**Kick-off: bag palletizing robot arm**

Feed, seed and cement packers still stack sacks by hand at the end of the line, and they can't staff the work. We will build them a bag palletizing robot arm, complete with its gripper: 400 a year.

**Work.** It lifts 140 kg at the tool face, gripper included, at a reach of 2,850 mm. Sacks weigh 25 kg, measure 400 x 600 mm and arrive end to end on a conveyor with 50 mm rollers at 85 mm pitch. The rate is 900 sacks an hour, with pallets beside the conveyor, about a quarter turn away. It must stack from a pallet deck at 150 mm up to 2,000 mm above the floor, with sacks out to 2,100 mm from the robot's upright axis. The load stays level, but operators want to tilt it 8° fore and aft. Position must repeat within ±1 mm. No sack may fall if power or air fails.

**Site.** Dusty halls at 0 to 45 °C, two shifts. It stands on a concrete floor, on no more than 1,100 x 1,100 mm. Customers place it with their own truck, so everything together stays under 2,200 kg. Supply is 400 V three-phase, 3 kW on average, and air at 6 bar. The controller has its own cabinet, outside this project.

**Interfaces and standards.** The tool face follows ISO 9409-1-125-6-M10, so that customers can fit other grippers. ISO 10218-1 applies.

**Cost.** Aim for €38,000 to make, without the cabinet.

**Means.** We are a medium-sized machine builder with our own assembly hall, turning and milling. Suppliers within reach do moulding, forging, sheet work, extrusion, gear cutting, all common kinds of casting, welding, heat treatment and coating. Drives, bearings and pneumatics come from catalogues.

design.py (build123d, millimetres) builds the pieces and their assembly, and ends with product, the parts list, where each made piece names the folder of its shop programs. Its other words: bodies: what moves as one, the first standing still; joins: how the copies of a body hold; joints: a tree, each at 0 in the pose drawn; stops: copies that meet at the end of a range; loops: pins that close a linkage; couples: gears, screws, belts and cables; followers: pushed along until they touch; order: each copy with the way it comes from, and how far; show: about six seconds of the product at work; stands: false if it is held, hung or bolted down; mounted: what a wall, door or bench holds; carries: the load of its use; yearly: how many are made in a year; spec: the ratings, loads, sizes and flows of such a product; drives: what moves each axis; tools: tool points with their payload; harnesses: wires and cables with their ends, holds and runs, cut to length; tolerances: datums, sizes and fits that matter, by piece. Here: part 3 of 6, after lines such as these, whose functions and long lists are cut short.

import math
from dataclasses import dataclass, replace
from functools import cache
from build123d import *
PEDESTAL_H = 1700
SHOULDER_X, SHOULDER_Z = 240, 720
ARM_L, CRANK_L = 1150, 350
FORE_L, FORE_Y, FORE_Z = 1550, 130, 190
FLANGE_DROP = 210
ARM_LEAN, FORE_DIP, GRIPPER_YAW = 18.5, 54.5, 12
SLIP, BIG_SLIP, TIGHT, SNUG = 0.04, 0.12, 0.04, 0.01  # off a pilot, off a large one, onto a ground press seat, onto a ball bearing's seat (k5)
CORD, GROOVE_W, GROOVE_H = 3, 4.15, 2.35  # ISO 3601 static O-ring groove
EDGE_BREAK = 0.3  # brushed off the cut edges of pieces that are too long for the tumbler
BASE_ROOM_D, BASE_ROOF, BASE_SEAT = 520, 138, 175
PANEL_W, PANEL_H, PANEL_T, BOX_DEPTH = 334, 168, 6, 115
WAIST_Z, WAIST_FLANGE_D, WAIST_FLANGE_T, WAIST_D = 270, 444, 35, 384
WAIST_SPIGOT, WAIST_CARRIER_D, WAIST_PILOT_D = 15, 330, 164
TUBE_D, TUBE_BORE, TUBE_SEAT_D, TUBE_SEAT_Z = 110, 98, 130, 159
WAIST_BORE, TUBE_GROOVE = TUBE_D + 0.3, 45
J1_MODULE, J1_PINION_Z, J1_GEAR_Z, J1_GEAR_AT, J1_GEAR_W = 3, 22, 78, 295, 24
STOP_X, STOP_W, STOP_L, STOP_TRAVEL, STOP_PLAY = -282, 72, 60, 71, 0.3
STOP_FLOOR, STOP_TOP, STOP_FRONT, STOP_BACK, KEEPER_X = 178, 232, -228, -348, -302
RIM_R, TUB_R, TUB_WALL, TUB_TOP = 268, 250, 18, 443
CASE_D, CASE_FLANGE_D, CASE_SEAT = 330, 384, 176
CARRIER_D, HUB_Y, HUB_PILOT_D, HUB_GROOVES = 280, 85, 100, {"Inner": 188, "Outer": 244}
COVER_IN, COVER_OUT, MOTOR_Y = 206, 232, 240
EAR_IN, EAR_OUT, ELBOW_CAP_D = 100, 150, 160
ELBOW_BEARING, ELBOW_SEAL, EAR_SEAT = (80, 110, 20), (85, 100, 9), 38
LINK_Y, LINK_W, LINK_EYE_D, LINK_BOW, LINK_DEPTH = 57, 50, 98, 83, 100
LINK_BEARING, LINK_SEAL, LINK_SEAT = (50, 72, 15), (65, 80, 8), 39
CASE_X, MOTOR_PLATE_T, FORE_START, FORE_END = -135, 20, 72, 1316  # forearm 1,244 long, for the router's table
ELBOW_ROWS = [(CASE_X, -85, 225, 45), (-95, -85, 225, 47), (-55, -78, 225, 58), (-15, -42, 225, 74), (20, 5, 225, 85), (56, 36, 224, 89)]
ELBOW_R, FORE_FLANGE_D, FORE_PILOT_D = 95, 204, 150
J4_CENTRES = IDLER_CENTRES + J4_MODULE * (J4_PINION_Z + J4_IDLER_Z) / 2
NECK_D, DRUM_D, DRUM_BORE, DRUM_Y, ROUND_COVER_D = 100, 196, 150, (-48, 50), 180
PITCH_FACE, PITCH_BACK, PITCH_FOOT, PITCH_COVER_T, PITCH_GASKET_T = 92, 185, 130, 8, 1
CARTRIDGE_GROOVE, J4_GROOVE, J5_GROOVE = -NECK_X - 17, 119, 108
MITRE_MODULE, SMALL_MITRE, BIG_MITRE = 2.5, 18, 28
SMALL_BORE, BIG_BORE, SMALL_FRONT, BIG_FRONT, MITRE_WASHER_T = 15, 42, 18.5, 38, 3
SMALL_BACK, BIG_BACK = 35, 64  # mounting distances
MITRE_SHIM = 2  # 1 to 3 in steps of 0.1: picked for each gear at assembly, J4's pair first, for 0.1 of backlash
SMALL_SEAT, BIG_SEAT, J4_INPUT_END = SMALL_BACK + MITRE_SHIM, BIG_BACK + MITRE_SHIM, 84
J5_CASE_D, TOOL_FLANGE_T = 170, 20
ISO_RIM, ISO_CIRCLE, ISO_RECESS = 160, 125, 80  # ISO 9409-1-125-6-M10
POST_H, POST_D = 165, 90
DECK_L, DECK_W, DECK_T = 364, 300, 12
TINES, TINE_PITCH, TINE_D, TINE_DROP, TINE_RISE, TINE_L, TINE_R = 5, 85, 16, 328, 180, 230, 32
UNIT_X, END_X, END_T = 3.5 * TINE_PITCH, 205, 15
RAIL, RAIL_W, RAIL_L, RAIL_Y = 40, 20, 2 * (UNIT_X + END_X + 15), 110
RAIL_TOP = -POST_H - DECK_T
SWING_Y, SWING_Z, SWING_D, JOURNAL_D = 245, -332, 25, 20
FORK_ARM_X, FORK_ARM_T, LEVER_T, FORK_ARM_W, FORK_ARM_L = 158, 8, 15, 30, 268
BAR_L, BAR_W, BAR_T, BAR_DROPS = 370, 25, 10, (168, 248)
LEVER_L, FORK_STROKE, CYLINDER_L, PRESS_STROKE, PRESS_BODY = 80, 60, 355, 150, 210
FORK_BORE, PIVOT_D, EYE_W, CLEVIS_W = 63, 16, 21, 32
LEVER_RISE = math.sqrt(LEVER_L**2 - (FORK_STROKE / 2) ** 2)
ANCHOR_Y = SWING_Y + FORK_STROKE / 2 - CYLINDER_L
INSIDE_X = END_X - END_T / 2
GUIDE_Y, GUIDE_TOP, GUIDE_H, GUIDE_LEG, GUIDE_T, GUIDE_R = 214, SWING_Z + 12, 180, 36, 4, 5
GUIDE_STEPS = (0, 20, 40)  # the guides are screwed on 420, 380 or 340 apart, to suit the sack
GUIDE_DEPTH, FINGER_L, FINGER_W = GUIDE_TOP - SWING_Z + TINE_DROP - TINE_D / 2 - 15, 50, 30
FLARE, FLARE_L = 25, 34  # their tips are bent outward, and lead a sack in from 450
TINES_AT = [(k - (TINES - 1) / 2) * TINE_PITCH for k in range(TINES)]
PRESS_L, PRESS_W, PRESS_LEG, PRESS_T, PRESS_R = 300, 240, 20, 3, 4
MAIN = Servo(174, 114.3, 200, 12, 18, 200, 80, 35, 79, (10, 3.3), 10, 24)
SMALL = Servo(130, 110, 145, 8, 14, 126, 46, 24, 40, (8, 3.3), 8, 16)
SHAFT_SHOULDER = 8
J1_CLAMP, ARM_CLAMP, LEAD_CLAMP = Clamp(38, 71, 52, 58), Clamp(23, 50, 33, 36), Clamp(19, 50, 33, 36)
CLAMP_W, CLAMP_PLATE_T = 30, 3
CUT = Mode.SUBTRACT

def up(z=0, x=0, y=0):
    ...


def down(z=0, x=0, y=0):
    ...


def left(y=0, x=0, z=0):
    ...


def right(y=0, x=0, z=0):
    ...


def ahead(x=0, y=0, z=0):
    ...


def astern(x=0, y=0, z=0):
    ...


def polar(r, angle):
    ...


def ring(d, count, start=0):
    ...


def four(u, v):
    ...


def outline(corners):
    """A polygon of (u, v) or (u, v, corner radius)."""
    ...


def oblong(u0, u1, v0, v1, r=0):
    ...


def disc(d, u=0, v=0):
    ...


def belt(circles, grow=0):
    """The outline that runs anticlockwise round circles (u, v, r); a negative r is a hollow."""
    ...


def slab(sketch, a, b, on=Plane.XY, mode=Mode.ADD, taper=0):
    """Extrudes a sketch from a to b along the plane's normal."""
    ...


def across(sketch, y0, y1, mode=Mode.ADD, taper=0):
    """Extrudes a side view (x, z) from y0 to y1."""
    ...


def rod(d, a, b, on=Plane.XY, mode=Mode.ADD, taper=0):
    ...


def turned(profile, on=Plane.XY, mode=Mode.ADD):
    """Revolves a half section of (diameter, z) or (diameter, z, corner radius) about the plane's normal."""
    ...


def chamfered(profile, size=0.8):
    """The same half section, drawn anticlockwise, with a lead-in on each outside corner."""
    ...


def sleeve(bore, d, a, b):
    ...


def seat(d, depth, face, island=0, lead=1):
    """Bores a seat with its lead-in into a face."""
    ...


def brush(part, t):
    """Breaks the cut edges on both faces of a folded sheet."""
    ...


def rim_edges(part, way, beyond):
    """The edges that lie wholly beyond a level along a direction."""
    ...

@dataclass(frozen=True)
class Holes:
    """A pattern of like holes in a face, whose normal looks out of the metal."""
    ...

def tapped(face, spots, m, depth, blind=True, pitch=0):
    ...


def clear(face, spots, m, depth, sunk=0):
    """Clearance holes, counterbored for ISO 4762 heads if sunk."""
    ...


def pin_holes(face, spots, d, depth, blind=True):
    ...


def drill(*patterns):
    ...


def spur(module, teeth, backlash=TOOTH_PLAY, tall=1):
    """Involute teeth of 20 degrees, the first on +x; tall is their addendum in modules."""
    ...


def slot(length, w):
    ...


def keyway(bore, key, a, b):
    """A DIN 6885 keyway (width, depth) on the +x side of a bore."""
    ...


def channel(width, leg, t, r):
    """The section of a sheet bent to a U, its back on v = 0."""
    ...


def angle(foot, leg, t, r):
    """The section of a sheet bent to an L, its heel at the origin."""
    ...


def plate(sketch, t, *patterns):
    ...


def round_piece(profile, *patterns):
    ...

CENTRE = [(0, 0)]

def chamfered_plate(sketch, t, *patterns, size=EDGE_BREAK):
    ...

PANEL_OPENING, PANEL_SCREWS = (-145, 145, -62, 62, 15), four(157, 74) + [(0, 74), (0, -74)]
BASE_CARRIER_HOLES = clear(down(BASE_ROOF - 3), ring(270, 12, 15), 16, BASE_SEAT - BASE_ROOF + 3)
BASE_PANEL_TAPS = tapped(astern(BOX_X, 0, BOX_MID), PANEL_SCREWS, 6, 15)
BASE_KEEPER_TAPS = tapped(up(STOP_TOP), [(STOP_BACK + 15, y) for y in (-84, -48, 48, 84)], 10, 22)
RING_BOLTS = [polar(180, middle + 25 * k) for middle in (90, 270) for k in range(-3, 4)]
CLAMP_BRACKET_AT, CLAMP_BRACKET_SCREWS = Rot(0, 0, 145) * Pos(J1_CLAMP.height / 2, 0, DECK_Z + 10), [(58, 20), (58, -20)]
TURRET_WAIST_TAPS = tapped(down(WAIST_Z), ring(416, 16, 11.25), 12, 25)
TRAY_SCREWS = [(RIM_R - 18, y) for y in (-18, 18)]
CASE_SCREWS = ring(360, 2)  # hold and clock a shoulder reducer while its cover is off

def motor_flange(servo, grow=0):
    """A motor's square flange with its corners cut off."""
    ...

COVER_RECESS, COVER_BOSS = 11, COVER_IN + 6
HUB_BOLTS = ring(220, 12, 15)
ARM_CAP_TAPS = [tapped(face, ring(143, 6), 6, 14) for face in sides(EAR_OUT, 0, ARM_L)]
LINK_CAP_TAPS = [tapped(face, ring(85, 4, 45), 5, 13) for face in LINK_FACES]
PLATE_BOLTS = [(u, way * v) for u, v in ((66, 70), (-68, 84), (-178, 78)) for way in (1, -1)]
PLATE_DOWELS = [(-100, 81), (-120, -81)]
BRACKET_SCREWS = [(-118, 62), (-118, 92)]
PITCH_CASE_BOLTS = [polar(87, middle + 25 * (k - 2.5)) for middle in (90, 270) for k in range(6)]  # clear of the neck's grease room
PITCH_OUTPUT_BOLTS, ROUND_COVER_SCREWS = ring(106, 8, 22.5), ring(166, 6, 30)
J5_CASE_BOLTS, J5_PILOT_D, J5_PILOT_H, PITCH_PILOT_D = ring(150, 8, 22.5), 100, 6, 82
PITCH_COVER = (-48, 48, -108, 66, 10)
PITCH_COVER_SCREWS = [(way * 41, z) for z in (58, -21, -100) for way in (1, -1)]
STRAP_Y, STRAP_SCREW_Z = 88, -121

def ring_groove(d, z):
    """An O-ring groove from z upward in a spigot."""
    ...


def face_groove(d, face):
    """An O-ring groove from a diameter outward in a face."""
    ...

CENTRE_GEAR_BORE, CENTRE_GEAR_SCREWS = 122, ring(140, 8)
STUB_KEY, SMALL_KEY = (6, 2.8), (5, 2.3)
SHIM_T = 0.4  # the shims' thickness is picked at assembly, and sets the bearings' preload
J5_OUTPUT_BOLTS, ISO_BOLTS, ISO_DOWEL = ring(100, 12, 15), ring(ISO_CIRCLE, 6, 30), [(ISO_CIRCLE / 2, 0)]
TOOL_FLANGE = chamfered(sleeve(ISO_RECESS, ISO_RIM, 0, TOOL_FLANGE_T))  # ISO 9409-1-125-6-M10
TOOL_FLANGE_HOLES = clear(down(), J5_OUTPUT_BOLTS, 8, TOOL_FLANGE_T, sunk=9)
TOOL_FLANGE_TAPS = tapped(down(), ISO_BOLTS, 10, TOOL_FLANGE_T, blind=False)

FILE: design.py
TOOL_FLANGE_DOWEL = pin_holes(down(), ISO_DOWEL, 10, TOOL_FLANGE_T, blind=False)
OUTPUT_PIN_AT = [(-50, 0)]  # clocks the flange on the reducer
TOOL_FLANGE_PIN = pin_holes(down(), OUTPUT_PIN_AT, 6, TOOL_FLANGE_T, blind=False)
TOOL_FLANGE_ZERO = pin_holes(right(-ISO_RIM / 2, 0, TOOL_FLANGE_T / 2), CENTRE, 6, 6)  # at J5's zero a pin goes in through the torque strap
POST_FLANGE_T, POST_PILOT_D, POST_BOLTS = 16, 48, ring(68, 6)
POST = chamfered([(36, -POST_H - 6), (POST_PILOT_D - 0.3, -POST_H - 6), (POST_PILOT_D - 0.3, -POST_H), (POST_D - SLIP, -POST_H),
                  (POST_D - SLIP, -POST_FLANGE_T), (ISO_RIM - 10, -POST_FLANGE_T), (ISO_RIM - 10, 0), (ISO_RECESS - SLIP, 0), (ISO_RECESS - SLIP, 6), (36, 6)])
POST_HOLES = clear(up(), ISO_BOLTS, 10, POST_FLANGE_T)
POST_DOWEL = pin_holes(up(), ISO_DOWEL, 10, 11)
POST_DECK_PINS = pin_holes(down(-POST_H), ring(72, 2, 90), 8, 14)
POST_TAPS = tapped(down(-POST_H), POST_BOLTS, 10, 22)


def make_tool_flange():
    return round_piece(TOOL_FLANGE, TOOL_FLANGE_HOLES, TOOL_FLANGE_TAPS, TOOL_FLANGE_DOWEL, TOOL_FLANGE_PIN, TOOL_FLANGE_ZERO)


def make_gripper_post():
    return round_piece(POST, POST_HOLES, POST_DOWEL, POST_TAPS, POST_DECK_PINS)


BUSH_FLANGE = 2
SWING_SHOULDER, SWING_END = INSIDE_X - BUSH_FLANGE - 0.5, END_X + END_T / 2 + 4
SWING_SHAFT = chamfered([(0, -SWING_END), (JOURNAL_D - 0.08, -SWING_END), (JOURNAL_D - 0.08, -SWING_SHOULDER), (SWING_D, -SWING_SHOULDER),
                         (SWING_D, SWING_SHOULDER), (JOURNAL_D - 0.08, SWING_SHOULDER), (JOURNAL_D - 0.08, SWING_END), (0, SWING_END)], 0.5)
STUD_FOOT = INSIDE_X - FORK_ARM_X - EYE_W / 2 - 0.5
STUD_TIP = STUD_FOOT + EYE_W + 1
ANCHOR_STUD = chamfered([(0, 1 - END_T), (PIVOT_D - SLIP, 1 - END_T), (PIVOT_D - SLIP, 0), (40, 0), (40, STUD_FOOT), (PIVOT_D - SLIP, STUD_FOOT),
                         (PIVOT_D - SLIP, STUD_TIP), (0, STUD_TIP)], 0.5)
STUD_TAPS = [tapped(face, CENTRE, 8, 15) for face in (down(1 - END_T), up(STUD_TIP))]


def make_swing_shaft():
    return round_piece(SWING_SHAFT)


def make_anchor_stud():
    return round_piece(ANCHOR_STUD, *STUD_TAPS)

# ================================================================ plates and sheet
ELBOW_SHIM_HOLES, LINK_SHIM_HOLES = (clear(up(SHIM_T), taps[0].spots, taps[0].d, SHIM_T) for taps in (ARM_CAP_TAPS, LINK_CAP_TAPS))


def make_elbow_shim():
    return plate(disc(ELBOW_CAP_D).cut(disc(ELBOW_BEARING[1] + 1)), SHIM_T, ELBOW_SHIM_HOLES)


def make_link_shim():
    return plate(disc(LINK_EYE_D).cut(disc(LINK_BEARING[1] + 1)), SHIM_T, LINK_SHIM_HOLES)


def mitre_shim_blank():
    return disc(47).cut(disc(BIG_BORE + 0.3))


def make_j4_mitre_shim():
    return plate(mitre_shim_blank(), MITRE_SHIM)


MOTOR_SEATS = [(0, 0), (-J4_CENTRES, 0)]
MOTOR_PLATE = (ELBOW_ROWS[0][1] - FORE_Y + 2, ELBOW_R - 2, -ELBOW_R, ELBOW_R, ELBOW_ROWS[0][3])
MOTOR_PLATE_HOLES = clear(up(MOTOR_PLATE_T), PLATE_BOLTS, 8, MOTOR_PLATE_T)
MOTOR_PLATE_DOWELS = Holes(up(MOTOR_PLATE_T), PLATE_DOWELS, 8, MOTOR_PLATE_T, reamed=True)
MOTOR_PLATE_TAPS = tapped(up(MOTOR_PLATE_T), [(x + u, v) for x, _ in MOTOR_SEATS for u, v in ring(SMALL.circle, 4, 45)], 8, 13)


def make_motor_plate():
    with BuildPart() as p:
        slab(oblong(*MOTOR_PLATE), 0, MOTOR_PLATE_T)
        chamfer(p.faces().filter_by(Plane.XY).edges(), EDGE_BREAK)
        for at in MOTOR_SEATS:
            seat(SMALL.pilot, MOTOR_PLATE_T, up(MOTOR_PLATE_T, *at))
        drill(MOTOR_PLATE_HOLES, MOTOR_PLATE_DOWELS, MOTOR_PLATE_TAPS)
    return p.part


SOCKETS_AT, SOCKET_CUT, SOCKET_SCREWS = [(68, 0), (-20, 0)], (36, 82), four(16, 51.5)  # size 16B
BATTERY_AT, BATTERY_SCREWS, AIR_AT, EARTH_AT = (-112, 0), [(0, 52), (0, -52)], (126, -25), (126, 30)
LUG_T, GASKET_T = 0.8, 2
PANEL_HOLES = clear(up(PANEL_T), PANEL_SCREWS, 6, PANEL_T)
PANEL_TAPS = tapped(up(PANEL_T), [(x + u, y + v) for x, y in SOCKETS_AT for u, v in SOCKET_SCREWS] + [(BATTERY_AT[0] + u, v)
        for u, v in BATTERY_SCREWS], 4, PANEL_T, blind=False)
PANEL_AIR = tapped(up(PANEL_T), [AIR_AT], 16, PANEL_T, blind=False, pitch=1)
PANEL_EARTH = tapped(up(PANEL_T), [EARTH_AT], 6, PANEL_T, blind=False)


def panel_blank():
    w, h = SOCKET_CUT
    return oblong(-PANEL_W / 2, PANEL_W / 2, -PANEL_H / 2, PANEL_H / 2,
                  8).cut(*(oblong(x - w / 2, x + w / 2, -h / 2, h / 2, 3) for x, _ in SOCKETS_AT), disc(24, *BATTERY_AT))


def gasket_blank():
    return oblong(-PANEL_W / 2, PANEL_W / 2, -PANEL_H / 2, PANEL_H / 2, 8).cut(oblong(*PANEL_OPENING))


def make_panel_gasket():
    return plate(gasket_blank(), GASKET_T, PANEL_HOLES)


def make_connector_plate():
    return chamfered_plate(panel_blank(), PANEL_T, PANEL_HOLES, PANEL_TAPS, PANEL_EARTH, PANEL_AIR)


# The cable guard lies on the elbow's right side; its rear flange carries the wrist motors' leads.
GUARD_T, GUARD_R, GUARD_X, GUARD_LEG, GUARD_Z = 6, 8, -330, 115, (-45, 115)
GUARD_FRONT = [(-290, GUARD_Z[0], 30), (-104, 48, 8), (-104, 106, 8), (-140, 106, 10), (-165, 70, 20), (-275, 70, 20), (-290, GUARD_Z[1], 8)]
GUARD_HOLES = clear(up(GUARD_T), BRACKET_SCREWS, 8, GUARD_T)
GUARD_WINDOW, GUARD_TIE = (32, 99, 30, 100, 10), (-240, 30)
GUARD_SLOTS = [Pos(GUARD_TIE[0], GUARD_TIE[1] + v) * slot(14, 5) for v in (-10, 10)]


def make_cable_guard():
    with BuildPart() as p:
        slab(outline([(GUARD_X + 18, GUARD_Z[0]), *GUARD_FRONT, (GUARD_X + 18, GUARD_Z[1])]).cut(*GUARD_SLOTS), 0, GUARD_T)
        slab(angle(20, GUARD_LEG, GUARD_T, GUARD_R), *GUARD_Z, left(0, GUARD_X, GUARD_T))
        slab(oblong(*GUARD_WINDOW), -1, GUARD_T + 1, Plane((GUARD_X, 0, GUARD_T), (0, 0, -1), (1, 0, 0)), CUT)
        drill(GUARD_HOLES)
    return p.part


DOG_T, DOG = 25, (RIM_R - 36, RIM_R, -32, 32)
DOG_HOLES = clear(up(DOG_T), TRAY_SCREWS, 12, DOG_T, sunk=13)
TRAY_T, TRAY = 4, (DOG[0], 390, -60, 60, 8)
TRAY_HOLES = clear(up(TRAY_T), TRAY_SCREWS, 12, TRAY_T)


def make_stop_dog():
    """Clamps the drip plate under the turret, and strikes J1's stop slide."""
    return plate(oblong(*DOG), DOG_T, DOG_HOLES)


def make_drip_plate():
    return plate(oblong(*TRAY), TRAY_T, TRAY_HOLES)


SLIDE_BACK, SLIDE_FRONT = STOP_X - STOP_W / 2 + STOP_PLAY, STOP_X + STOP_W / 2 - STOP_PLAY
SLIDE_TOP, SLIDE_STEP, SLIDE_NOSE = WAIST_Z - 10, STOP_TOP - STOP_PLAY, STOP_TOP + 2
KEEPER_T, KEEPER = 10, (STOP_BACK, KEEPER_X, -100, 100, 6)
KEEPER_HOLES = clear(up(KEEPER_T), BASE_KEEPER_TAPS.spots, 10, KEEPER_T)


def make_stop_slide():
    with BuildPart() as p:
        across(outline([(SLIDE_BACK, STOP_FLOOR), (SLIDE_FRONT, STOP_FLOOR), (SLIDE_FRONT, SLIDE_NOSE), (STOP_FRONT, SLIDE_NOSE), (STOP_FRONT, SLIDE_TOP),
                        (KEEPER_X + 2, SLIDE_TOP), (KEEPER_X + 2, SLIDE_STEP), (SLIDE_BACK, SLIDE_STEP)]), -STOP_L / 2, STOP_L / 2)
    return p.part


def make_stop_keeper():
    return plate(oblong(*KEEPER), KEEPER_T, KEEPER_HOLES)


CLAMP_BRACKET, CLAMP_BRACKET_W = (74, 62, 6, 8), 76  # foot, leg, sheet and bend
CLAMP_BRACKET_HOLES = clear(up(CLAMP_BRACKET[2]), CLAMP_BRACKET_SCREWS, 8, CLAMP_BRACKET[2])
CLAMP_BRACKET_TAPS = tapped(Plane((0, 0, 46), (0, 0, 1), (-1, 0, 0)), J1_CLAMP.screws, 6, CLAMP_BRACKET[2], blind=False)


def make_clamp_bracket():
    """Holds the harness on J1's axis, above the cable tube."""
    with BuildPart() as p:
        across(angle(*CLAMP_BRACKET), -CLAMP_BRACKET_W / 2, CLAMP_BRACKET_W / 2)
        drill(CLAMP_BRACKET_HOLES, CLAMP_BRACKET_TAPS)
    return p.part


CLAMP_Z, CLAMP_SCREWS, CONDUIT_D = 12, [(0, 20), (0, -20)], 23
SEAM_Z, SEAM_W, SEAM_DEPTH = -14, 3, 1
PITCH_COVER_HOLES = clear(up(PITCH_COVER_T), PITCH_COVER_SCREWS, 5, PITCH_COVER_T)
PITCH_CLAMP_TAPS = tapped(up(PITCH_COVER_T, 0, CLAMP_Z), CLAMP_SCREWS, 6, PITCH_COVER_T, blind=False)


def make_pitch_gasket():
    """Full face, so that it also shuts the clamp's tapped holes."""
    return plate(oblong(*PITCH_COVER), PITCH_GASKET_T, PITCH_COVER_HOLES)


def make_pitch_cover():
    with BuildPart() as p:
        slab(oblong(*PITCH_COVER), 0, PITCH_COVER_T)
        slab(oblong(*PITCH_COVER[:2], SEAM_Z - SEAM_W / 2, SEAM_Z + SEAM_W / 2), PITCH_COVER_T - SEAM_DEPTH, PITCH_COVER_T, mode=CUT)
        drill(PITCH_COVER_HOLES, PITCH_CLAMP_TAPS)
    return p.part


UNION_TOP, UNION_STATOR, UNION_COLLAR, UNION_D = -40, 60, 28, 140
UNION_SCREW_Z = UNION_TOP - 20
STRAP_T, STRAP = 4, (-19, 19, UNION_SCREW_Z - FLANGE_DROP - 12, STRAP_SCREW_Z + 9, 5)
STRAP_HOLES = clear(up(STRAP_T), [(u, z) for z in (STRAP_SCREW_Z, UNION_SCREW_Z - FLANGE_DROP) for u in (-10, 10)], 6, STRAP_T)
STRAP_ZERO = Holes(up(STRAP_T), [(0, TOOL_FLANGE_T / 2 - FLANGE_DROP)], 6.2, STRAP_T)


def make_torque_strap():
    return plate(oblong(*STRAP), STRAP_T, STRAP_HOLES, STRAP_ZERO)


RAIL_BOLTS = {"deck": DECK_L / 2 - 12, "inner": UNIT_X - END_X, "outer": UNIT_X + END_X, "near": UNIT_X - 45, "far": UNIT_X + 45}
DECK_POST_HOLES = clear(down(), POST_BOLTS, 10, DECK_T)
DECK_PINS = pin_holes(up(DECK_T), POST_DECK_PINS.spots, 8, DECK_T, blind=False)
DECK_RAIL_HOLES = clear(up(DECK_T), four(RAIL_BOLTS["deck"], RAIL_Y) + four(RAIL_BOLTS["inner"], RAIL_Y), 8, DECK_T)
VALVE_X, VALVE_FEET = 122, [(0, 82), (0, -82)]
DECK_VALVE_TAPS = tapped(up(DECK_T), four(VALVE_X, VALVE_FEET[0][1]), 6, DECK_T, blind=False)
RAIL_HOLES = clear(up(), [(way * x, 0) for x in RAIL_BOLTS.values() for way in (1, -1)], 8, RAIL)


def deck_blank():
    return oblong(-DECK_L / 2, DECK_L / 2, -DECK_W / 2, DECK_W / 2, 20).cut(disc(POST_PILOT_D))


def make_gripper_deck():
    return chamfered_plate(deck_blank(), DECK_T, DECK_POST_HOLES, DECK_PINS, DECK_RAIL_HOLES, DECK_VALVE_TAPS)


def make_gripper_rail():
    with BuildPart() as p:
        slab(oblong(-RAIL_W / 2, RAIL_W / 2, -RAIL, 0), -RAIL_L / 2, RAIL_L / 2, ahead())
        chamfer(p.faces().filter_by(Plane.YZ).edges(), EDGE_BREAK)
        drill(RAIL_HOLES)
    return p.part


BUSH_D, CROSS_TOP = 24, RAIL_TOP - RAIL
GUIDE_SCREWS = [(GUIDE_Y - 22, GUIDE_TOP - drop) for drop in (10, 32)]
CROSS_BUSH_HOLES = Holes(up(END_T / 2), [(way * SWING_Y, SWING_Z) for way in (1, -1)], BUSH_D, END_T, reamed=True)
CROSS_EDGE_TAPS = tapped(left(CROSS_TOP), [(RAIL_Y, 0), (-RAIL_Y, 0)], 8, 22)
CROSS_STUD_HOLES = Holes(up(END_T / 2), [(way * ANCHOR_Y, SWING_Z + LEVER_RISE) for way in (1, -1)], PIVOT_D, END_T, reamed=True)
CROSS_GUIDE_TAPS = tapped(up(END_T / 2), [(way * (y - step), z) for y, z in GUIDE_SCREWS for step in GUIDE_STEPS for way in (1, -1)], 6, END_T, blind=False)


def cross_blank():
    half = [(60, SWING_Z + 35, 30), (135, SWING_Z - 32, 20), (SWING_Y + 32, SWING_Z - 32, 28), (SWING_Y + 32, SWING_Z + 20, 25), (140, CROSS_TOP)]
    return outline(half + [(-c[0], *c[1:]) for c in half[::-1]]).cut(*(disc(44, way * 135, SWING_Z + 42) for way in (1, -1)))


def make_cross_plate():
    with BuildPart() as p:
        slab(cross_blank(), -END_T / 2, END_T / 2)
        drill(CROSS_BUSH_HOLES, CROSS_EDGE_TAPS, CROSS_STUD_HOLES, CROSS_GUIDE_TAPS)
        chamfer(p.faces().filter_by(Plane.XY).edges(), EDGE_BREAK)
    return p.part


BRIDGE_T, BRIDGE = 8, (-62, 62, -RAIL_Y - RAIL_W, RAIL_Y + RAIL_W, 10)
PRESS_SCREWS = four(20, 15)
BRIDGE_RAIL_HOLES = clear(up(BRIDGE_T), four(UNIT_X - RAIL_BOLTS["near"], RAIL_Y), 8, BRIDGE_T)
BRIDGE_PRESS_HOLES = clear(up(BRIDGE_T), PRESS_SCREWS, 8, BRIDGE_T)


def make_press_bridge():
    return plate(oblong(*BRIDGE), BRIDGE_T, BRIDGE_RAIL_HOLES, BRIDGE_PRESS_HOLES)


PRESS_HOLES = clear(down(), [(v, u) for u, v in PRESS_SCREWS], 8, PRESS_T)
GUIDE_HOLES = [clear(face, [(z - GUIDE_TOP, way * (GUIDE_Y - y)) for y, z in GUIDE_SCREWS], 6, GUIDE_T)
               for face, way in ((astern(INSIDE_X - GUIDE_T), -1), (ahead(GUIDE_T - INSIDE_X), 1))]


def make_press_plate():
    with BuildPart() as p:
        across(channel(PRESS_W, PRESS_LEG, PRESS_T, PRESS_R), -PRESS_L / 2, PRESS_L / 2)
        brush(p.part, PRESS_T)
        drill(PRESS_HOLES)
    return p.part


FLARE_KNEE = FLARE_L + 1 - GUIDE_DEPTH


def guide_skirt():
    w, root = FINGER_W / 2, FINGER_L - GUIDE_DEPTH
    comb = [corner for x in TINES_AT for corner in ((x - w, root, 10), (x - w, FLARE_KNEE), (x + w, FLARE_KNEE), (x + w, root, 10))]
    return outline([(comb[0][0], 1 - GUIDE_H), *comb[1:-1], (comb[-1][0], 1 - GUIDE_H)])


def finger_tip(x, length=FLARE_L):
    w, tip = FINGER_W / 2, FLARE_KNEE - length
    return outline([(x - w, FLARE_KNEE), (x - w, tip, 10), (x + w, tip, 10), (x + w, FLARE_KNEE)])


def make_side_guide():
    knee = Axis((0, FLARE_KNEE, -GUIDE_R), (1, 0, 0))
    with BuildPart() as p:
        across(channel(2 * INSIDE_X, GUIDE_LEG, GUIDE_T, GUIDE_R), -GUIDE_H, 0)
        slab(guide_skirt(), 0, GUIDE_T)
        for x in TINES_AT:
            revolve(right(FLARE_KNEE) * oblong(x - FINGER_W / 2, x + FINGER_W / 2, 0, GUIDE_T), knee, FLARE)
            extrude(finger_tip(x).rotate(knee, FLARE), GUIDE_T)
        brush(p.part, GUIDE_T)
        drill(*GUIDE_HOLES)
    return p.part


LEVER_PIN = Holes(up(LEVER_T), [(FORK_STROKE / 2, LEVER_RISE)], PIVOT_D, LEVER_T, reamed=True)


def fork_arm_blank(lever):
    w = FORK_ARM_W / 2
    blank = outline([(-w, -FORK_ARM_L, 6), (w, -FORK_ARM_L), (w, -60, 60), (24, -20, 30), (24, 0), (-21, 0), (-21, -20, 30), (-w, -60, 60)])
    head = belt([(0, 0, 21), (*LEVER_PIN.spots[0], 16)]) if lever else None
    return (blank + disc(45, 1.5) + ([head] if lever else [])).face().cut(disc(SWING_D + 0.2))


def make_fork_arm():
    return chamfered_plate(fork_arm_blank(False), FORK_ARM_T)


def make_fork_lever():
    return chamfered_plate(fork_arm_blank(True), LEVER_T, LEVER_PIN)


def make_fork_bar():
    with BuildPart() as p:
        Box(BAR_L, BAR_T, BAR_W)
    return p.part


def make_tine():
    with BuildPart() as p:
        with BuildLine(Plane.YZ):
            FilletPolyline((0, TINE_RISE), (0, 0), (-TINE_L, 0), radius=TINE_R)
        sweep(up(TINE_RISE) * disc(TINE_D))
        chamfer(p.faces().filter_by(GeomType.PLANE).edges(), 2)
    return p.part


# ================================================================ bought units
def motor_section(servo, less=0):
    return outline([(*polar((servo.square / 2 - less) / math.cos(math.pi / 8), 22.5 + 45 * k), 6) for k in range(8)])


def motor_holes(servo):
    return clear(up(servo.flange), ring(servo.circle, 4, 45), servo.bolt, servo.flange)


def motor_sockets(servo):
    """The mouths of the power and the encoder socket, and their threads."""
    x = servo.square / 2 + 14
    return [(Plane((x, way * servo.sockets, servo.black + servo.red * f), (0, 0, 1), (1, 0, 0)), m) for way, f, m in ((1, 0.3, 23), (-1, 0.7, 17))]


def motor_stator(servo):
    with BuildPart() as p:
        slab(motor_flange(servo), 0, servo.flange)
        slab(motor_section(servo, 1), servo.flange, servo.black - 45)
        turned(chamfered(sleeve(0, servo.pilot - SLIP, -5, 1)))
        face_groove(servo.pilot + 4, down())
        rod(servo.shaft + 10, -5, 25, mode=CUT)
        rod(servo.square * 0.62, 25, servo.black, mode=CUT)
        drill(motor_holes(servo))
    return p.part


def rotor_tap(servo):
    return tapped(down(-servo.shaft_l), CENTRE, servo.end_tap, 20)


def motor_rotor(servo):
    journal, drum, end = servo.shaft + 10 - SLIP, servo.square * 0.62 - 1.2, servo.black - 45.2
    with BuildPart() as p:
        turned(chamfered([(0, -servo.shaft_l), (servo.shaft - 0.01, -servo.shaft_l), (servo.shaft - 0.01, -SHAFT_SHOULDER),
                          (journal, -SHAFT_SHOULDER), (journal, 25.2), (drum, 25.2), (drum, end), (25 - SLIP, end), (25 - SLIP, servo.black + 15),
                          (0, servo.black + 15)]))
        slab(oblong(0, servo.shaft / 2 + servo.key[1] - 0.3, 0.01 - servo.key[0] / 2, servo.key[0] / 2 - 0.01), 3 - servo.shaft_l, -SHAFT_SHOULDER - 3)
        drill(rotor_tap(servo))
    return p.part


def motor_brake(servo):
    with BuildPart() as p:
        slab(motor_section(servo).cut(disc(25)), servo.black - 45, servo.black)
    return p.part


def motor_encoder(servo):
    return round_piece([(25.4, servo.black), (70, servo.black), (70, servo.black + 30), (0, servo.black + 30), (0, servo.black + 16), (25.4, servo.black + 16)])


def motor_cap(servo):
    top = servo.black + servo.red
    with BuildPart() as p:
        slab(motor_section(servo), servo.black, top)
        chamfer(rim_edges(p.part, (0, 0, 1), top - 1), 4)
        rod(servo.square / 2, top, top + servo.red / 6, taper=12)
        slab(motor_section(servo, 4), servo.black, top - 5, mode=CUT)
        for mouth, m in motor_sockets(servo):
            slab(oblong(-m / 2 - 1.5, m / 2 + 1.5, -m / 2 - 1.5, m / 2 + 1.5, 3), -17, -11, mouth)
            rod(m, -11, 0, mouth)
    return p.part


def make_encoder_hood():
    top = MAIN.black + MAIN.red
    return round_piece([(144, top), (150, top), (146, top + 45, 8), (0, top + 45), (0, top + 42), (140, top + 42, 5)])


PLUG_RISE, PLUG_REACH = 18, 42


def angled_plug(m):
    """An angled circular plug on its socket's mouth; the cable leaves along x."""
    with BuildPart() as p:
        turned([(m, -9), (m + 5, -9), (m + 5, 6), (m + 2, 7), (m + 2, PLUG_RISE + m / 2 + 2, 6), (0, PLUG_RISE + m / 2 + 2), (0, 0), (m, 0)])
        turned([(0, 0), (m - 2, 0), (m - 2, PLUG_REACH - 10), (m - 7, PLUG_REACH), (0, PLUG_REACH)], ahead(0, 0, PLUG_RISE))
    return p.part


WAIST_CASE_HOLES = clear(down(WAIST_Z - WAIST_FLANGE_T), TURRET_WAIST_TAPS.spots, 12, WAIST_FLANGE_T)
WAIST_CARRIER_TAPS = tapped(down(BASE_SEAT), BASE_CARRIER_HOLES.spots, 16, 30)
WAIST_INPUT_TAPS = tapped(up(J1_GEAR_AT), CENTRE_GEAR_SCREWS, 6, 14)
WAIST_TOP = WAIST_Z + WAIST_SPIGOT
# Each main reducer's outlet lies on the far side from its nipple, so that new grease drives the old through the gearing.
WAIST_OUTLET = tapped(left(WAIST_D / 2, 0, 203), CENTRE, 10, (WAIST_D - WAIST_CARRIER_D) / 2, blind=False, pitch=1)


def raceway(d, a, b, play=0):
    """The outline of a reducer's main bearings, which hold its two halves together both ways."""
    return [(d - play, a + play), (d + 12 - play, a + play), (d + 12 - play, b - play), (d - play, b - play)]


def make_waist_case():
    under = WAIST_Z - WAIST_FLANGE_T
    with BuildPart() as p:
        turned(chamfered([(WAIST_CARRIER_D, 181), (WAIST_D, 181), (WAIST_D, under), (WAIST_FLANGE_D, under), (WAIST_FLANGE_D, WAIST_Z),
                          (WAIST_D - BIG_SLIP, WAIST_Z), (WAIST_D - BIG_SLIP, WAIST_TOP), (WAIST_CARRIER_D, WAIST_TOP),
                          *raceway(WAIST_CARRIER_D, 195, 268)[::-1]]))
        ring_groove(WAIST_D, WAIST_Z + 6).cut()
        drill(WAIST_CASE_HOLES, WAIST_OUTLET)
    return p.part


def make_waist_carrier():
    d = WAIST_CARRIER_D - SLIP
    return round_piece([(WAIST_BORE, BASE_SEAT - 2), (WAIST_BORE + 3, BASE_SEAT - 6), (WAIST_PILOT_D - BIG_SLIP, BASE_SEAT - 6),
                        (WAIST_PILOT_D - BIG_SLIP, BASE_SEAT), (d, BASE_SEAT), *raceway(WAIST_CARRIER_D, 195, 268, SLIP), (d, WAIST_TOP),
                        (158, WAIST_TOP), *raceway(158, 240, 270)[::-1], (158, 228), (WAIST_BORE, 228)], WAIST_CARRIER_TAPS)


def make_waist_input():
    return round_piece([(TUBE_D + 4, 230), (158 - SLIP, 230), *raceway(158, 240, 270, SLIP), (158 - SLIP, J1_GEAR_AT),
                        (CENTRE_GEAR_BORE - SLIP, J1_GEAR_AT), (CENTRE_GEAR_BORE - SLIP, J1_GEAR_AT + 8), (TUBE_D + 4, J1_GEAR_AT + 8)], WAIST_INPUT_TAPS)


CARRIER_HOLES = clear(up(COVER_IN + 2), HUB_BOLTS, 16, COVER_IN + 2 - HUB_Y, sunk=19)
INPUT_END, INPUT_W = MOTOR_Y - MAIN.shaft_l - 12, 23
INPUT_HOLE = clear(down(INPUT_END - INPUT_W), CENTRE, MAIN.end_tap, INPUT_W + 10)
CASE_SCREW_HOLES = clear(up(COVER_IN), CASE_SCREWS, 10, COVER_IN - CASE_SEAT, sunk=11)
SHOULDER_OUTLET = tapped(ahead(CASE_D / 2, 0, 115), CENTRE, 10, (CASE_D - CARRIER_D) / 2, blind=False, pitch=1)


def make_shoulder_case():
    top = COVER_IN + COVER_RECESS - 1
    with BuildPart() as p:
        turned(chamfered([(CARRIER_D, 96), (CASE_D - BIG_SLIP, 96), (CASE_D - BIG_SLIP, CASE_SEAT), (CASE_FLANGE_D, CASE_SEAT),
                          (CASE_FLANGE_D, COVER_IN), (CASE_D - BIG_SLIP, COVER_IN), (CASE_D - BIG_SLIP, top), (CARRIER_D, top),
                          *raceway(CARRIER_D, 108, 195)[::-1]]))
        ring_groove(CASE_D, COVER_IN + 3).cut()
        drill(clear(up(COVER_IN), RING_BOLTS, 12, COVER_IN - CASE_SEAT), CASE_SCREW_HOLES, SHOULDER_OUTLET)
    return p.part


def make_shoulder_carrier():
    d = CARRIER_D - SLIP
    with BuildPart() as p:
        turned([(0, HUB_Y - 6), (HUB_PILOT_D - SLIP, HUB_Y - 6), (HUB_PILOT_D - SLIP, HUB_Y), (d, HUB_Y), *raceway(CARRIER_D, 108, 195, SLIP),
                (d, COVER_IN + 2), (56, COVER_IN + 2), (56, INPUT_END - 2), (32.5, INPUT_END - 2), (32.5, INPUT_END - 37), (0, INPUT_END - 37)])
        for groove in HUB_GROOVES.values():
            face_groove(groove, down(HUB_Y))
        drill(CARRIER_HOLES)
    return p.part


def make_shoulder_input():
    """The reducer's input gear: 12 teeth of module 2.25, on a keyed hub that a centre bolt draws against the motor shaft's shoulder."""
    top = MOTOR_Y - SHAFT_SHOULDER
    with BuildPart() as p:
        turned(chamfered([(0, INPUT_END), (56 - 0.1, INPUT_END), (56 - 0.1, top), (MAIN.shaft, top), (MAIN.shaft, INPUT_END + 10), (0, INPUT_END + 10)]))
        slab(spur(2.25, 12), INPUT_END - INPUT_W, INPUT_END)
        keyway(MAIN.shaft, MAIN.key, INPUT_END + 10, top)
        drill(INPUT_HOLE)
    return p.part


PITCH_CASE_HOLES = clear(up(78), PITCH_CASE_BOLTS, 8, 78 + DRUM_Y[0], sunk=9)
PITCH_OUTPUT_HOLES = clear(down(42), PITCH_OUTPUT_BOLTS, 10, PITCH_FACE - 42, sunk=11)
J4_INPUT_D, J4_INPUT_RACE = 70, (BIG_SEAT + 3, J4_INPUT_END - 3)


def make_pitch_case():
    face = -DRUM_Y[0]
    with BuildPart() as p:
        turned(chamfered([(132, face - 8.5), (DRUM_BORE - BIG_SLIP, face - 8.5), (DRUM_BORE - BIG_SLIP, face), (200, face), (200, 78), (132, 78),
                          *raceway(132, 54, 72)[::-1]]))
        ring_groove(DRUM_BORE, face - 6).cut()
        drill(PITCH_CASE_HOLES)
    return p.part


def make_pitch_output():
    with BuildPart() as p:
        turned([(J4_INPUT_D, 42), (132 - SLIP, 42), *raceway(132, 54, 72, SLIP), (132 - SLIP, PITCH_FACE), (PITCH_PILOT_D - SLIP, PITCH_FACE),
                (PITCH_PILOT_D - SLIP, PITCH_FACE + 4), (J4_INPUT_D, PITCH_FACE + 4), *raceway(J4_INPUT_D, *J4_INPUT_RACE)[::-1]])
        face_groove(J4_GROOVE, up(PITCH_FACE))
        drill(PITCH_OUTPUT_HOLES)
    return p.part


def make_pitch_input():
    with BuildPart() as p:
        turned([(BIG_BORE, BIG_SEAT), (J4_INPUT_D - SLIP, BIG_SEAT), *raceway(J4_INPUT_D, *J4_INPUT_RACE, SLIP), (J4_INPUT_D - SLIP, J4_INPUT_END),
                (BIG_BORE, J4_INPUT_END)])
        keyway(BIG_BORE, STUB_KEY, BIG_SEAT, J4_INPUT_END)
    return p.part


J5_FACE = FLANGE_DROP - TOOL_FLANGE_T
J5_CASE_HOLES = clear(up(J5_FACE - 4), J5_CASE_BOLTS, 8, J5_FACE - 4 - PITCH_FOOT, sunk=13)
J5_OUTPUT_TAPS = tapped(up(J5_FACE), J5_OUTPUT_BOLTS, 8, 16)
J5_PORTS = [tapped(face, CENTRE, m, (J5_CASE_D - 118) / 2 + 1, blind=False, pitch=1)
            for face, m in ((ahead(J5_CASE_D / 2, 0, 138), 6), (astern(-J5_CASE_D / 2, 0, 140), 10))]  # grease in and out
J5_OUTPUT_PIN = pin_holes(up(J5_FACE), OUTPUT_PIN_AT, 6, 13)


def make_j5_case():
    top = PITCH_FOOT - J5_PILOT_H
    with BuildPart() as p:
        turned(chamfered([(27, top), (J5_PILOT_D - SLIP, top), (J5_PILOT_D - SLIP, PITCH_FOOT), (J5_CASE_D, PITCH_FOOT), (J5_CASE_D, J5_FACE - 4),
                          (118, J5_FACE - 4), *raceway(118, 150, 170)[::-1], (118, 134), (27, 134)]))
        face_groove(J5_GROOVE, down(PITCH_FOOT))
        drill(J5_CASE_HOLES, *J5_PORTS)
    return p.part


def make_j5_output():
    return round_piece([(32, 136), (118 - SLIP, 136), *raceway(118, 150, 170, SLIP), (118 - SLIP, J5_FACE), (ISO_RECESS - SLIP, J5_FACE),
                        (ISO_RECESS - SLIP, J5_FACE + 6), (0, J5_FACE + 6), (0, 172), (32, 172), *raceway(32, 145, 165)[::-1]],
                       J5_OUTPUT_TAPS, J5_OUTPUT_PIN)


def make_j5_input():
    with BuildPart() as p:
        turned([(SMALL_BORE, 136), (32 - SLIP, 136), *raceway(32, 145, 165, SLIP), (32 - SLIP, 170), (SMALL_BORE, 170)])
        keyway(SMALL_BORE, SMALL_KEY, 136, 170)
    return p.part


def mitre_gear(teeth, width, core, bore, key):
    """A stock mitre gear with its apex at the origin and a tooth on +x; core is its half section from the heel round to the toe."""
    heel = MITRE_MODULE * teeth / math.sqrt(2)
    cone = lambda h, f: (math.sqrt(2) * f * (heel + h), f * (heel - h) / math.sqrt(2))
    toe, root, tip = 1 - width / heel, -1.25 * MITRE_MODULE, MITRE_MODULE
    involute = lambda a: math.tan(a) - a
    pressure = math.radians(20)

    def flank(h, way, f):
        half = (math.pi * MITRE_MODULE / 2 - 0.2) / 2 / heel + involute(pressure) - involute(math.acos(min(heel * math.cos(pressure) / (heel + h), 1)))
        d, z = cone(h, 1)
        p = Vector(*polar(d / 2, way * (180 / teeth - math.degrees(half) * math.sqrt(2))), z)
        return p * (f * heel * math.sqrt(2) / (p.X + p.Z))

    levels = (root, -MITRE_MODULE / 2, 0.3 * tip, 1.15 * tip)
    with BuildPart() as p:
        turned([cone(root - 1, toe), cone(tip, toe), cone(tip, 1), cone(root - 1, 1), *core])
        gap = loft([Face(Wire.make_polygon([flank(h, 1, f) for h in levels] + [flank(h, -1, f) for h in levels[::-1]])) for f in (toe - 0.06, 1.1)],
                   ruled=True, mode=Mode.PRIVATE)
        add([Rot(0, 0, 360 * (k + 0.5) / teeth) * gap for k in range(teeth)], mode=CUT)
        keyway(bore, key, 0, BIG_BACK)
    return p.part


def make_small_mitre():
    return mitre_gear(SMALL_MITRE, 9, [(28, 26), (28, SMALL_BACK - 2), (21, SMALL_BACK - 2), (21, SMALL_BACK), (SMALL_BORE, SMALL_BACK),
                                       (SMALL_BORE, SMALL_FRONT), (26, SMALL_FRONT)], SMALL_BORE, SMALL_KEY)


def make_big_mitre():
    return mitre_gear(BIG_MITRE, 10, [(56, 42), (56, BIG_BACK - 2), (49, BIG_BACK - 2), (49, BIG_BACK), (BIG_BORE, BIG_BACK), (BIG_BORE, BIG_FRONT),
                                      (48, BIG_FRONT), (48, 31)], BIG_BORE, STUB_KEY)


def circlip(size):
    """As it sits in its groove, with the gap toward -y."""
    out = math.copysign(1, size.d - size.root)
    root, across = size.root / 2, size.gap / 2 + size.eye
    eye_at = -math.sqrt((root + out * (size.lug - size.eye)) ** 2 - across**2)
    band = lambda d, shift=0: disc(d, 0, shift).cut(disc(size.root)) if out > 0 else disc(size.root).cut(disc(d, 0, shift))
    with BuildPart() as lugs:
        slab(band(size.root + 2 * out * size.lug), 0, size.t)
        slab(oblong(-across - size.eye, across + size.eye, -size.d, 0), 0, size.t, mode=Mode.INTERSECT)
    with BuildPart() as p:
        slab(band(size.root + 1.6 * out * size.back, 0.2 * out * size.back), 0, size.t)
        add(lugs.part)
        slab(oblong(-size.gap / 2, size.gap / 2, -size.d, 0), 0, size.t, mode=CUT)
        drill(Holes(up(size.t), [(across, eye_at), (-across, eye_at)], size.eye, size.t))
    return p.part


def slotted_nut(m, d, face, high, slots):
    with BuildPart() as p:
        turned([(m, 0), (face, 0), (face, 0.5), (d, 1.5), (d, high - 0.5), (d - 1, high), (m, high)])
        for turn in range(0, 360, 90):
            slab(oblong(d / 2 - slots[1], d, -slots[0] / 2, slots[0] / 2).rotate(Axis.Z, turn), 0, high, mode=CUT)
    return p.part

def bearing_ring(size, outer, taper=0):
    """One ring of a ball bearing or, with a taper, of a taper roller bearing whose cone's back lies on z = 0."""
    d, outside, w = size
    race = d + (outside - d) * (0.5 if taper else 0.32) + outer * (0.1 if taper else 0.4)
    # The balls, which hold the two rings together, are drawn as a ridge on the inner one
    balls = [] if taper else [(race, 0.3 * w), (race + 0.25 * w, 0.5 * w), (race, 0.7 * w)]
    track = [(race + taper, 0), *balls, (race - taper, w)]
    return round_piece(chamfered([(outside, 0), (outside, w), *track[::-1]] if outer else [(d, 0), *track, (d, w)], 0.3))


def lip_seal(size):
    d, outside, w = size
    return round_piece([(d + 2, 0), (outside, 0), (outside, w), (outside - 3, w), (outside - 3, 2), (d + 5, 2), (d + 4, w - 1), (d, w - 1.5), (d, w - 3)])


def o_ring(d, z):
    """With its free cord, which the groove squeezes by a fifth."""
    with BuildPart() as p, Locations((0, 0, z)):
        Torus(d / 2, CORD / 2)
    return p.part


def radial_o_ring(d):
    return o_ring(d - GROOVE_H, GROOVE_W / 2)


def face_o_ring(d):
    return o_ring(d + 2 * GROOVE_W - CORD, GROOVE_H / 2)


def hexagon(flats):
    return outline(ring(flats / math.cos(math.pi / 6), 6))


HEAD = {4: (7, 3), 5: (8.5, 4), 6: (10, 5), 8: (13, 6), 10: (16, 8), 12: (18, 10), 16: (24, 14), 20: (30, 17)}


@cache
def cap_screw(m, length):
    head, key = HEAD[m]
    with BuildPart() as p:
        turned([(0, -length), (m - 1.2, -length), (m, 0.6 - length), (m, 0), (head, 0), (head, 0.9 * m), (0.88 * head, m), (0, m)])
        slab(hexagon(key), 0.45 * m, m, mode=CUT)
    return p.part


@cache
def sunk_screw(m, length):
    with BuildPart() as p:
        turned([(0, -length), (m - 1.2, -length), (m, 0.6 - length), (m, -0.62 * m), (2.24 * m, 0), (0, 0)])
        slab(hexagon(round(0.6 * m)), -0.44 * m, 0, mode=CUT)
    return p.part


@cache
def button_screw(m, length):
    with BuildPart() as p:
        turned([(0, -length), (m - 1.2, -length), (m, 0.6 - length), (m, 0), (1.75 * m, 0), (1.75 * m, 0.08 * m), (1.58 * m, 0.22 * m),
                (0.7 * m, 0.55 * m), (0, 0.55 * m)])
        slab(hexagon(round(0.6 * m)), 0.2 * m, 0.55 * m, mode=CUT)
    return p.part


def lock_nut(m, flats, body, high):
    with BuildPart() as p:
        slab(hexagon(flats), 0, body)
        turned([(0, body), (0.94 * flats, body), (0.8 * flats, high), (0, high)])
        rod(m, 0, high, mode=CUT)
    return p.part


def parallel_key(w, length):
    return plate(slot(length, w), w)


def dowel(d, length):
    return round_piece(chamfered(sleeve(0, d, 0, length), 1))


def diamond_pin(d, length):
    with BuildPart() as p:
        turned(chamfered(sleeve(0, d, length / 2 - 2, length), 1))
        slab(outline([(0.65 * d, 0), (0, 0.4 * d), (-0.65 * d, 0), (0, -0.4 * d)]), 0, length, mode=Mode.INTERSECT)
        turned(chamfered(sleeve(0, d + 0.05, 0, length / 2), 1))
    return p.part


def make_earth_stud():
    with BuildPart() as p:
        add(cap_screw(6, 8))
        rod(12, 0, 1.2)
    return p.part


def make_grease_nipple():
    with BuildPart() as p:
        slab(hexagon(11), 0, 4)
        turned([(0, -5.5), (10, -5.5), (10, 0), (7, 4), (4.5, 7), (6.5, 9), (4.5, 11.5), (0, 11.5)])
    return p.part


def make_flush_nipple():
    with BuildPart() as p:
        slab(hexagon(7), 0, 3)
        rod(6, -5.5, 0)
        turned([(0, 1), (1.5, 1), (5.5, 3), (0, 3)], mode=CUT)
    return p.part


def make_steady_screw():
    with BuildPart() as p:
        turned([(0, 0), (3, 0), (12, 4.5), (12, 35), (0, 35)])
        slab(hexagon(6), 29, 35, mode=CUT)
    return p.part


def screw_plug(m, length):
    with BuildPart() as p:
        turned([(0, -length), (m, -length), (m, 0), (m + 4.5, 0), (m + 4.5, 3), (0, 3)])
        slab(hexagon(m / 2), -2, 3, mode=CUT)
    return p.part


def make_neck_plug():
    with BuildPart() as p:
        rod(10, -8, 0)
        slab(hexagon(5), -4, 0, mode=CUT)
    return p.part


def buffer(d, high):
    return round_piece([(0, -18), (10, -18), (10, 0), (d, 0), (d - 4, high, 5), (0, high)])


def make_panel_socket():
    w, h = SOCKET_CUT
    with BuildPart() as p:
        slab(oblong(-22, 22, -56.5, 56.5, 4), 0, 4)
        slab(oblong(-21.5, 21.5, -46.5, 46.5, 4), 4, 29)
        slab(oblong(1 - w / 2, w / 2 - 1, 1 - h / 2, h / 2 - 1, 3), -14, 0)
        for way in (1, -1):  # the two locking levers, shut
            rod(7, -28.5, 28.5, ahead(0, way * 22, 14))
            for x in (-26, 23):
                slab(belt([(way * 22, 14, 7), (way * 56, 44, 5)]), x, x + 3, ahead())
            rod(9, -26, 26, ahead(0, way * 56, 44))
        slab(oblong(-18, 18, -42.5, 42.5, 3), 18, 29, mode=CUT)
        drill(clear(up(4), SOCKET_SCREWS, 4, 4))
    return p.part


def make_battery_box():
    with BuildPart() as p:
        slab(oblong(-36, 36, -59, 59, 8), 0, 4)
        slab(oblong(-36, 36, -38, 38, 14), 4, 70)
        slab(oblong(-38, 38, -40, 40, 16), 70, 80)
        rod(22, -8, 0)
        drill(clear(up(4), BATTERY_SCREWS, 4, 4))
    return p.part


def fitting(m, flats, inside, outside, bore, mouth):
    """A bulkhead fitting or gland with its thread toward -z."""
    with BuildPart() as p:
        rod(m, -inside, 0)
        slab(hexagon(flats), 0, 6)
        rod(flats - 1, 6, outside)
        rod(bore, -inside, outside, mode=CUT)
        rod(mouth, 3, outside, mode=CUT)
    return p.part


CLAMP_H = 44


def make_conduit_clamp():
    with BuildPart() as p:
        slab(oblong(-15, 15, -29, 29, 3), 0, CLAMP_H)
        rod(CONDUIT_D, -15, 15, ahead(0, 0, CLAMP_H / 2 + 3), CUT)
        drill(clear(up(CLAMP_H), CLAMP_SCREWS, 6, CLAMP_H))
    return p.part


def cable_clamp(clamp):
    # The two halves and their cover plate are drawn as one
    top = clamp.height + CLAMP_PLATE_T
    with BuildPart() as p:
        slab(oblong(-CLAMP_W / 2, CLAMP_W / 2, -clamp.length / 2, clamp.length / 2, 3), 0, top)
        rod(clamp.bore, -CLAMP_W / 2, CLAMP_W / 2, ahead(0, 0, clamp.height / 2), CUT)
        drill(clear(up(top), clamp.screws, 6, top))
    return p.part


UNION_TAPS = tapped(right(-STRAP_Y), [(-10, UNION_SCREW_Z), (10, UNION_SCREW_Z)], 6, 14)
UNION_FOOT = UNION_TOP - UNION_STATOR - UNION_COLLAR
UNION_SET_TAP = tapped(astern(-UNION_D / 2, 0, UNION_FOOT + UNION_COLLAR / 2), CENTRE, 8, (UNION_D - POST_D) / 2 + 1, blind=False)


def make_union_stator():
    low = UNION_TOP - UNION_STATOR + 1
    with BuildPart() as p:
        across(oblong(-20, 20, UNION_SCREW_Z - 12, UNION_SCREW_Z + 12), -64, -STRAP_Y)
        slab(oblong(-18, 18, low + 8, UNION_TOP - 8), -82, -64, ahead())
        turned([(108, low), (UNION_D, low), (UNION_D, UNION_TOP), (108, UNION_TOP), *raceway(108, low + 10, UNION_TOP - 10)[::-1]])
        drill(UNION_TAPS)
    return p.part


def make_union_rotor():
    low = UNION_TOP - UNION_STATOR
    return round_piece([(POST_D, UNION_FOOT), (UNION_D, UNION_FOOT), (UNION_D, low), (108 - SLIP, low), *raceway(108, low + 11, UNION_TOP - 10, SLIP),
                        (108 - SLIP, UNION_TOP), (POST_D, UNION_TOP)], UNION_SET_TAP)


def make_set_screw():
    with BuildPart() as p:
        turned([(0, -25), (5, -25), (8, -23.5), (8, 0), (0, 0)])
        slab(hexagon(4), -4, 0, mode=CUT)
    return p.part


VALVE_PITCH, VALVE_H = 22, 62
DUMP_PORT = tapped(astern(-38, -58, 15), CENTRE, 10, 9, pitch=1)


def make_valve_terminal():
    with BuildPart() as p:
        slab(oblong(-18, 18, -92, 92, 4), 0, 6)
        slab(oblong(-38, 38, -72, 72, 3), 0, 28)
        for k in (-2, 0, 2):
            slab(oblong(-34, 34, -16, 16, 2), 28, VALVE_H, up(0, 0, k * VALVE_PITCH))
        drill(clear(up(6), VALVE_FEET, 6, 6), DUMP_PORT)
    return p.part


def make_dump_valve():
    with BuildPart() as p:
        slab(hexagon(14), 0, 5)
        turned([(0, -7), (10, -7), (10, 8), (20, 8, 2), (20, 22, 2), (12, 22), (12, 28), (0, 28)])
    return p.part


CYLINDER_PORTS, PORT_REACH, PISTON, CLEVIS_GRIP = (40, 172), 48, (118, 154), 35


def sensor_rail():
    return outline([(-5, -33), (-5, -36), (-2, -36), (-3.5, -39), (3.5, -39), (2, -36), (5, -36), (5, -33)])


def throttle(port, d, start, mouth):
    """A one-way flow control fitting in a cylinder's port; its needle meters the air out, and is locked at the drive's speed"""
    rod(d, start, mouth, port)
    needle = Plane(port.location * left(0, 0, mouth - 7).location)
    rod(8, 0, d / 2 + 3, needle)
    rod(5, 0, d / 2 + 8, needle)


def make_fork_barrel():
    back, front = PISTON[0] - FORK_STROKE, PISTON[1]
    with BuildPart() as p:
        turned([(0, 24), (70, 24, 4), (70, 188, 4), (45, 188), (45, 198), (20, 198), (20, front), (FORK_BORE, front), (FORK_BORE, back), (0, back)])
        slab(belt([(0, 0, 17), (0, 12, 18)]).cut(disc(PIVOT_D)), -EYE_W / 2, EYE_W / 2, ahead())
        for z in CYLINDER_PORTS:
            throttle(Plane((0, 0, z), (0, 0, -1), (-1, 0, 0)), 15, 30, PORT_REACH)
        slab(sensor_rail(), *CYLINDER_PORTS)
        rod(22, 30, 52, left(0, 0, CYLINDER_PORTS[1]))  # the end lock, which the opening port's air frees
    return p.part


SENSOR_W, FORK_SENSOR, PRESS_SENSOR = 12, (56, 156), (-PRESS_BODY + 8, -16)  # each spans its piston's stroke


def make_fork_sensor():
    with BuildPart() as p:
        slab(oblong(-SENSOR_W / 2, SENSOR_W / 2, -36 - SENSOR_W, -36, 1).cut(sensor_rail()), *FORK_SENSOR)
    return p.part


def press_slot():
    return outline([(-23, -23), (-23, -25), (-17, -25), (-17, -23), (-16, -22), (-16, -18), (-24, -18), (-24, -22)])


def make_press_sensor():
    with BuildPart() as p:
        slab(oblong(-20 - SENSOR_W / 2, SENSOR_W / 2 - 20, -24 - SENSOR_W, -24, 2), *PRESS_SENSOR)
        slab(press_slot(), *PRESS_SENSOR)
    return p.part


def make_fork_rod():
    """Piston and rod with an ISO 8140 clevis M16x1.5."""
    half = CLEVIS_W / 2
    with BuildPart() as p:
        turned([(0, PISTON[0]), (FORK_BORE - SLIP, PISTON[0]), (FORK_BORE - SLIP, PISTON[1]), (20 - SLIP, PISTON[1]), (20 - SLIP, CYLINDER_L - 56),
                (0, CYLINDER_L - 56)])
        slab(oblong(-half, half, CYLINDER_L - 64, CYLINDER_L + 19, 4).cut(disc(PIVOT_D, 0, CYLINDER_L)), -half, half, ahead())
        slab(oblong(-half / 2, half / 2, -half, half), CYLINDER_L - 32, CYLINDER_L + 19, mode=CUT)
    return p.part


def make_clevis_screw():
    tip = -CLEVIS_GRIP - 18
    with BuildPart() as p:
        turned([(0, tip), (10.8, tip), (12, tip + 0.6), (12, -CLEVIS_GRIP), (PIVOT_D - SLIP, -CLEVIS_GRIP), (PIVOT_D - SLIP, 0), (24, 0), (24, 11), (0, 11)])
        slab(hexagon(8), 5, 11, mode=CUT)
    return p.part


PRESS_BODY_TAPS = tapped(up(), PRESS_SCREWS, 8, 14)
PRESS_END = -PRESS_BODY - PRESS_STROKE - 18
PRESS_YOKE_TAPS = tapped(down(PRESS_END), PRESS_SCREWS, 8, 15, blind=False)
PRESS_PORTS = (-70, -PRESS_BODY + 15)


def make_press_body():
    with BuildPart() as p:
        slab(oblong(-56, 56, -24, 24, 4), -PRESS_BODY, 0)
        turned([(0, -PRESS_BODY), (14, -PRESS_BODY), (14, 18 - PRESS_BODY), (32, 18 - PRESS_BODY), (32, 36 - PRESS_BODY + PRESS_STROKE),
                (0, 36 - PRESS_BODY + PRESS_STROKE)], mode=CUT)
        for way in (1, -1):
            rod(16, -PRESS_BODY, -4, up(0, way * 40), CUT)
        for z in PRESS_PORTS:
            throttle(Plane((0, 0, z), (0, 0, 1), (0, 1, 0)), 13, 22, 38)
        slab(press_slot(), -PRESS_BODY, 0, mode=CUT)
        drill(PRESS_BODY_TAPS)
    return p.part


def make_press_yoke():
    with BuildPart() as p:
        slab(oblong(-55, 55, -22, 22, 4), PRESS_END, PRESS_END + 15)
        turned([(0, PRESS_END), (14 - SLIP, PRESS_END), (14 - SLIP, 18 - PRESS_BODY), (32 - SLIP, 18 - PRESS_BODY), (32 - SLIP, 36 - PRESS_BODY),
                (0, 36 - PRESS_BODY)])
        for way in (1, -1):
            rod(16 - SLIP, PRESS_END, -PRESS_STROKE - 8, up(0, way * 40))
        drill(PRESS_YOKE_TAPS)
    return p.part


GROUND = Rot(0, 0, 180)
BASE = GROUND * Pos(0, 0, PEDESTAL_H)
SHOULDER = BASE * Pos(SHOULDER_X, 0, SHOULDER_Z)
ARM = SHOULDER * Rot(0, ARM_LEAN, 0)
CRANK = SHOULDER * Rot(0, FORE_DIP, 0)
ELBOW = ARM * Pos(0, 0, ARM_L) * Rot(0, FORE_DIP - ARM_LEAN, 0)
LINK = CRANK * Pos(-CRANK_L, LINK_Y, 0) * Rot(0, ARM_LEAN - FORE_DIP, 0)
FORE = ELBOW * Pos(0, FORE_Y, FORE_Z)
WRIST = FORE * Pos(FORE_L, 0, 0)
PITCHED = WRIST * Rot(0, -FORE_DIP, 0)
UNION = PITCHED * Pos(0, -FORE_Y, -FLANGE_DROP)
TOOL = UNION * Rot(0, 0, GRIPPER_YAW)


def on(frame, face=Plane.XY, turn=0):
    return frame * face.location * Rot(0, 0, turn)


def point(frame, x=0, y=0, z=0):
    return [round(v, 3) for v in (frame * Pos(x, y, z)).position]


def way(frame, x=0, y=0, z=1):
    return [round(v, 6) for v in ((frame * Pos(x, y, z)).position - frame.position).normalized()]


def along(frame, z):
    return frame * Pos(0, 0, z)


def flipped(frame, z=0):
    return on(frame, down(z))


PANEL = on(BASE, BASE_PANEL_TAPS.face.offset(GASKET_T))
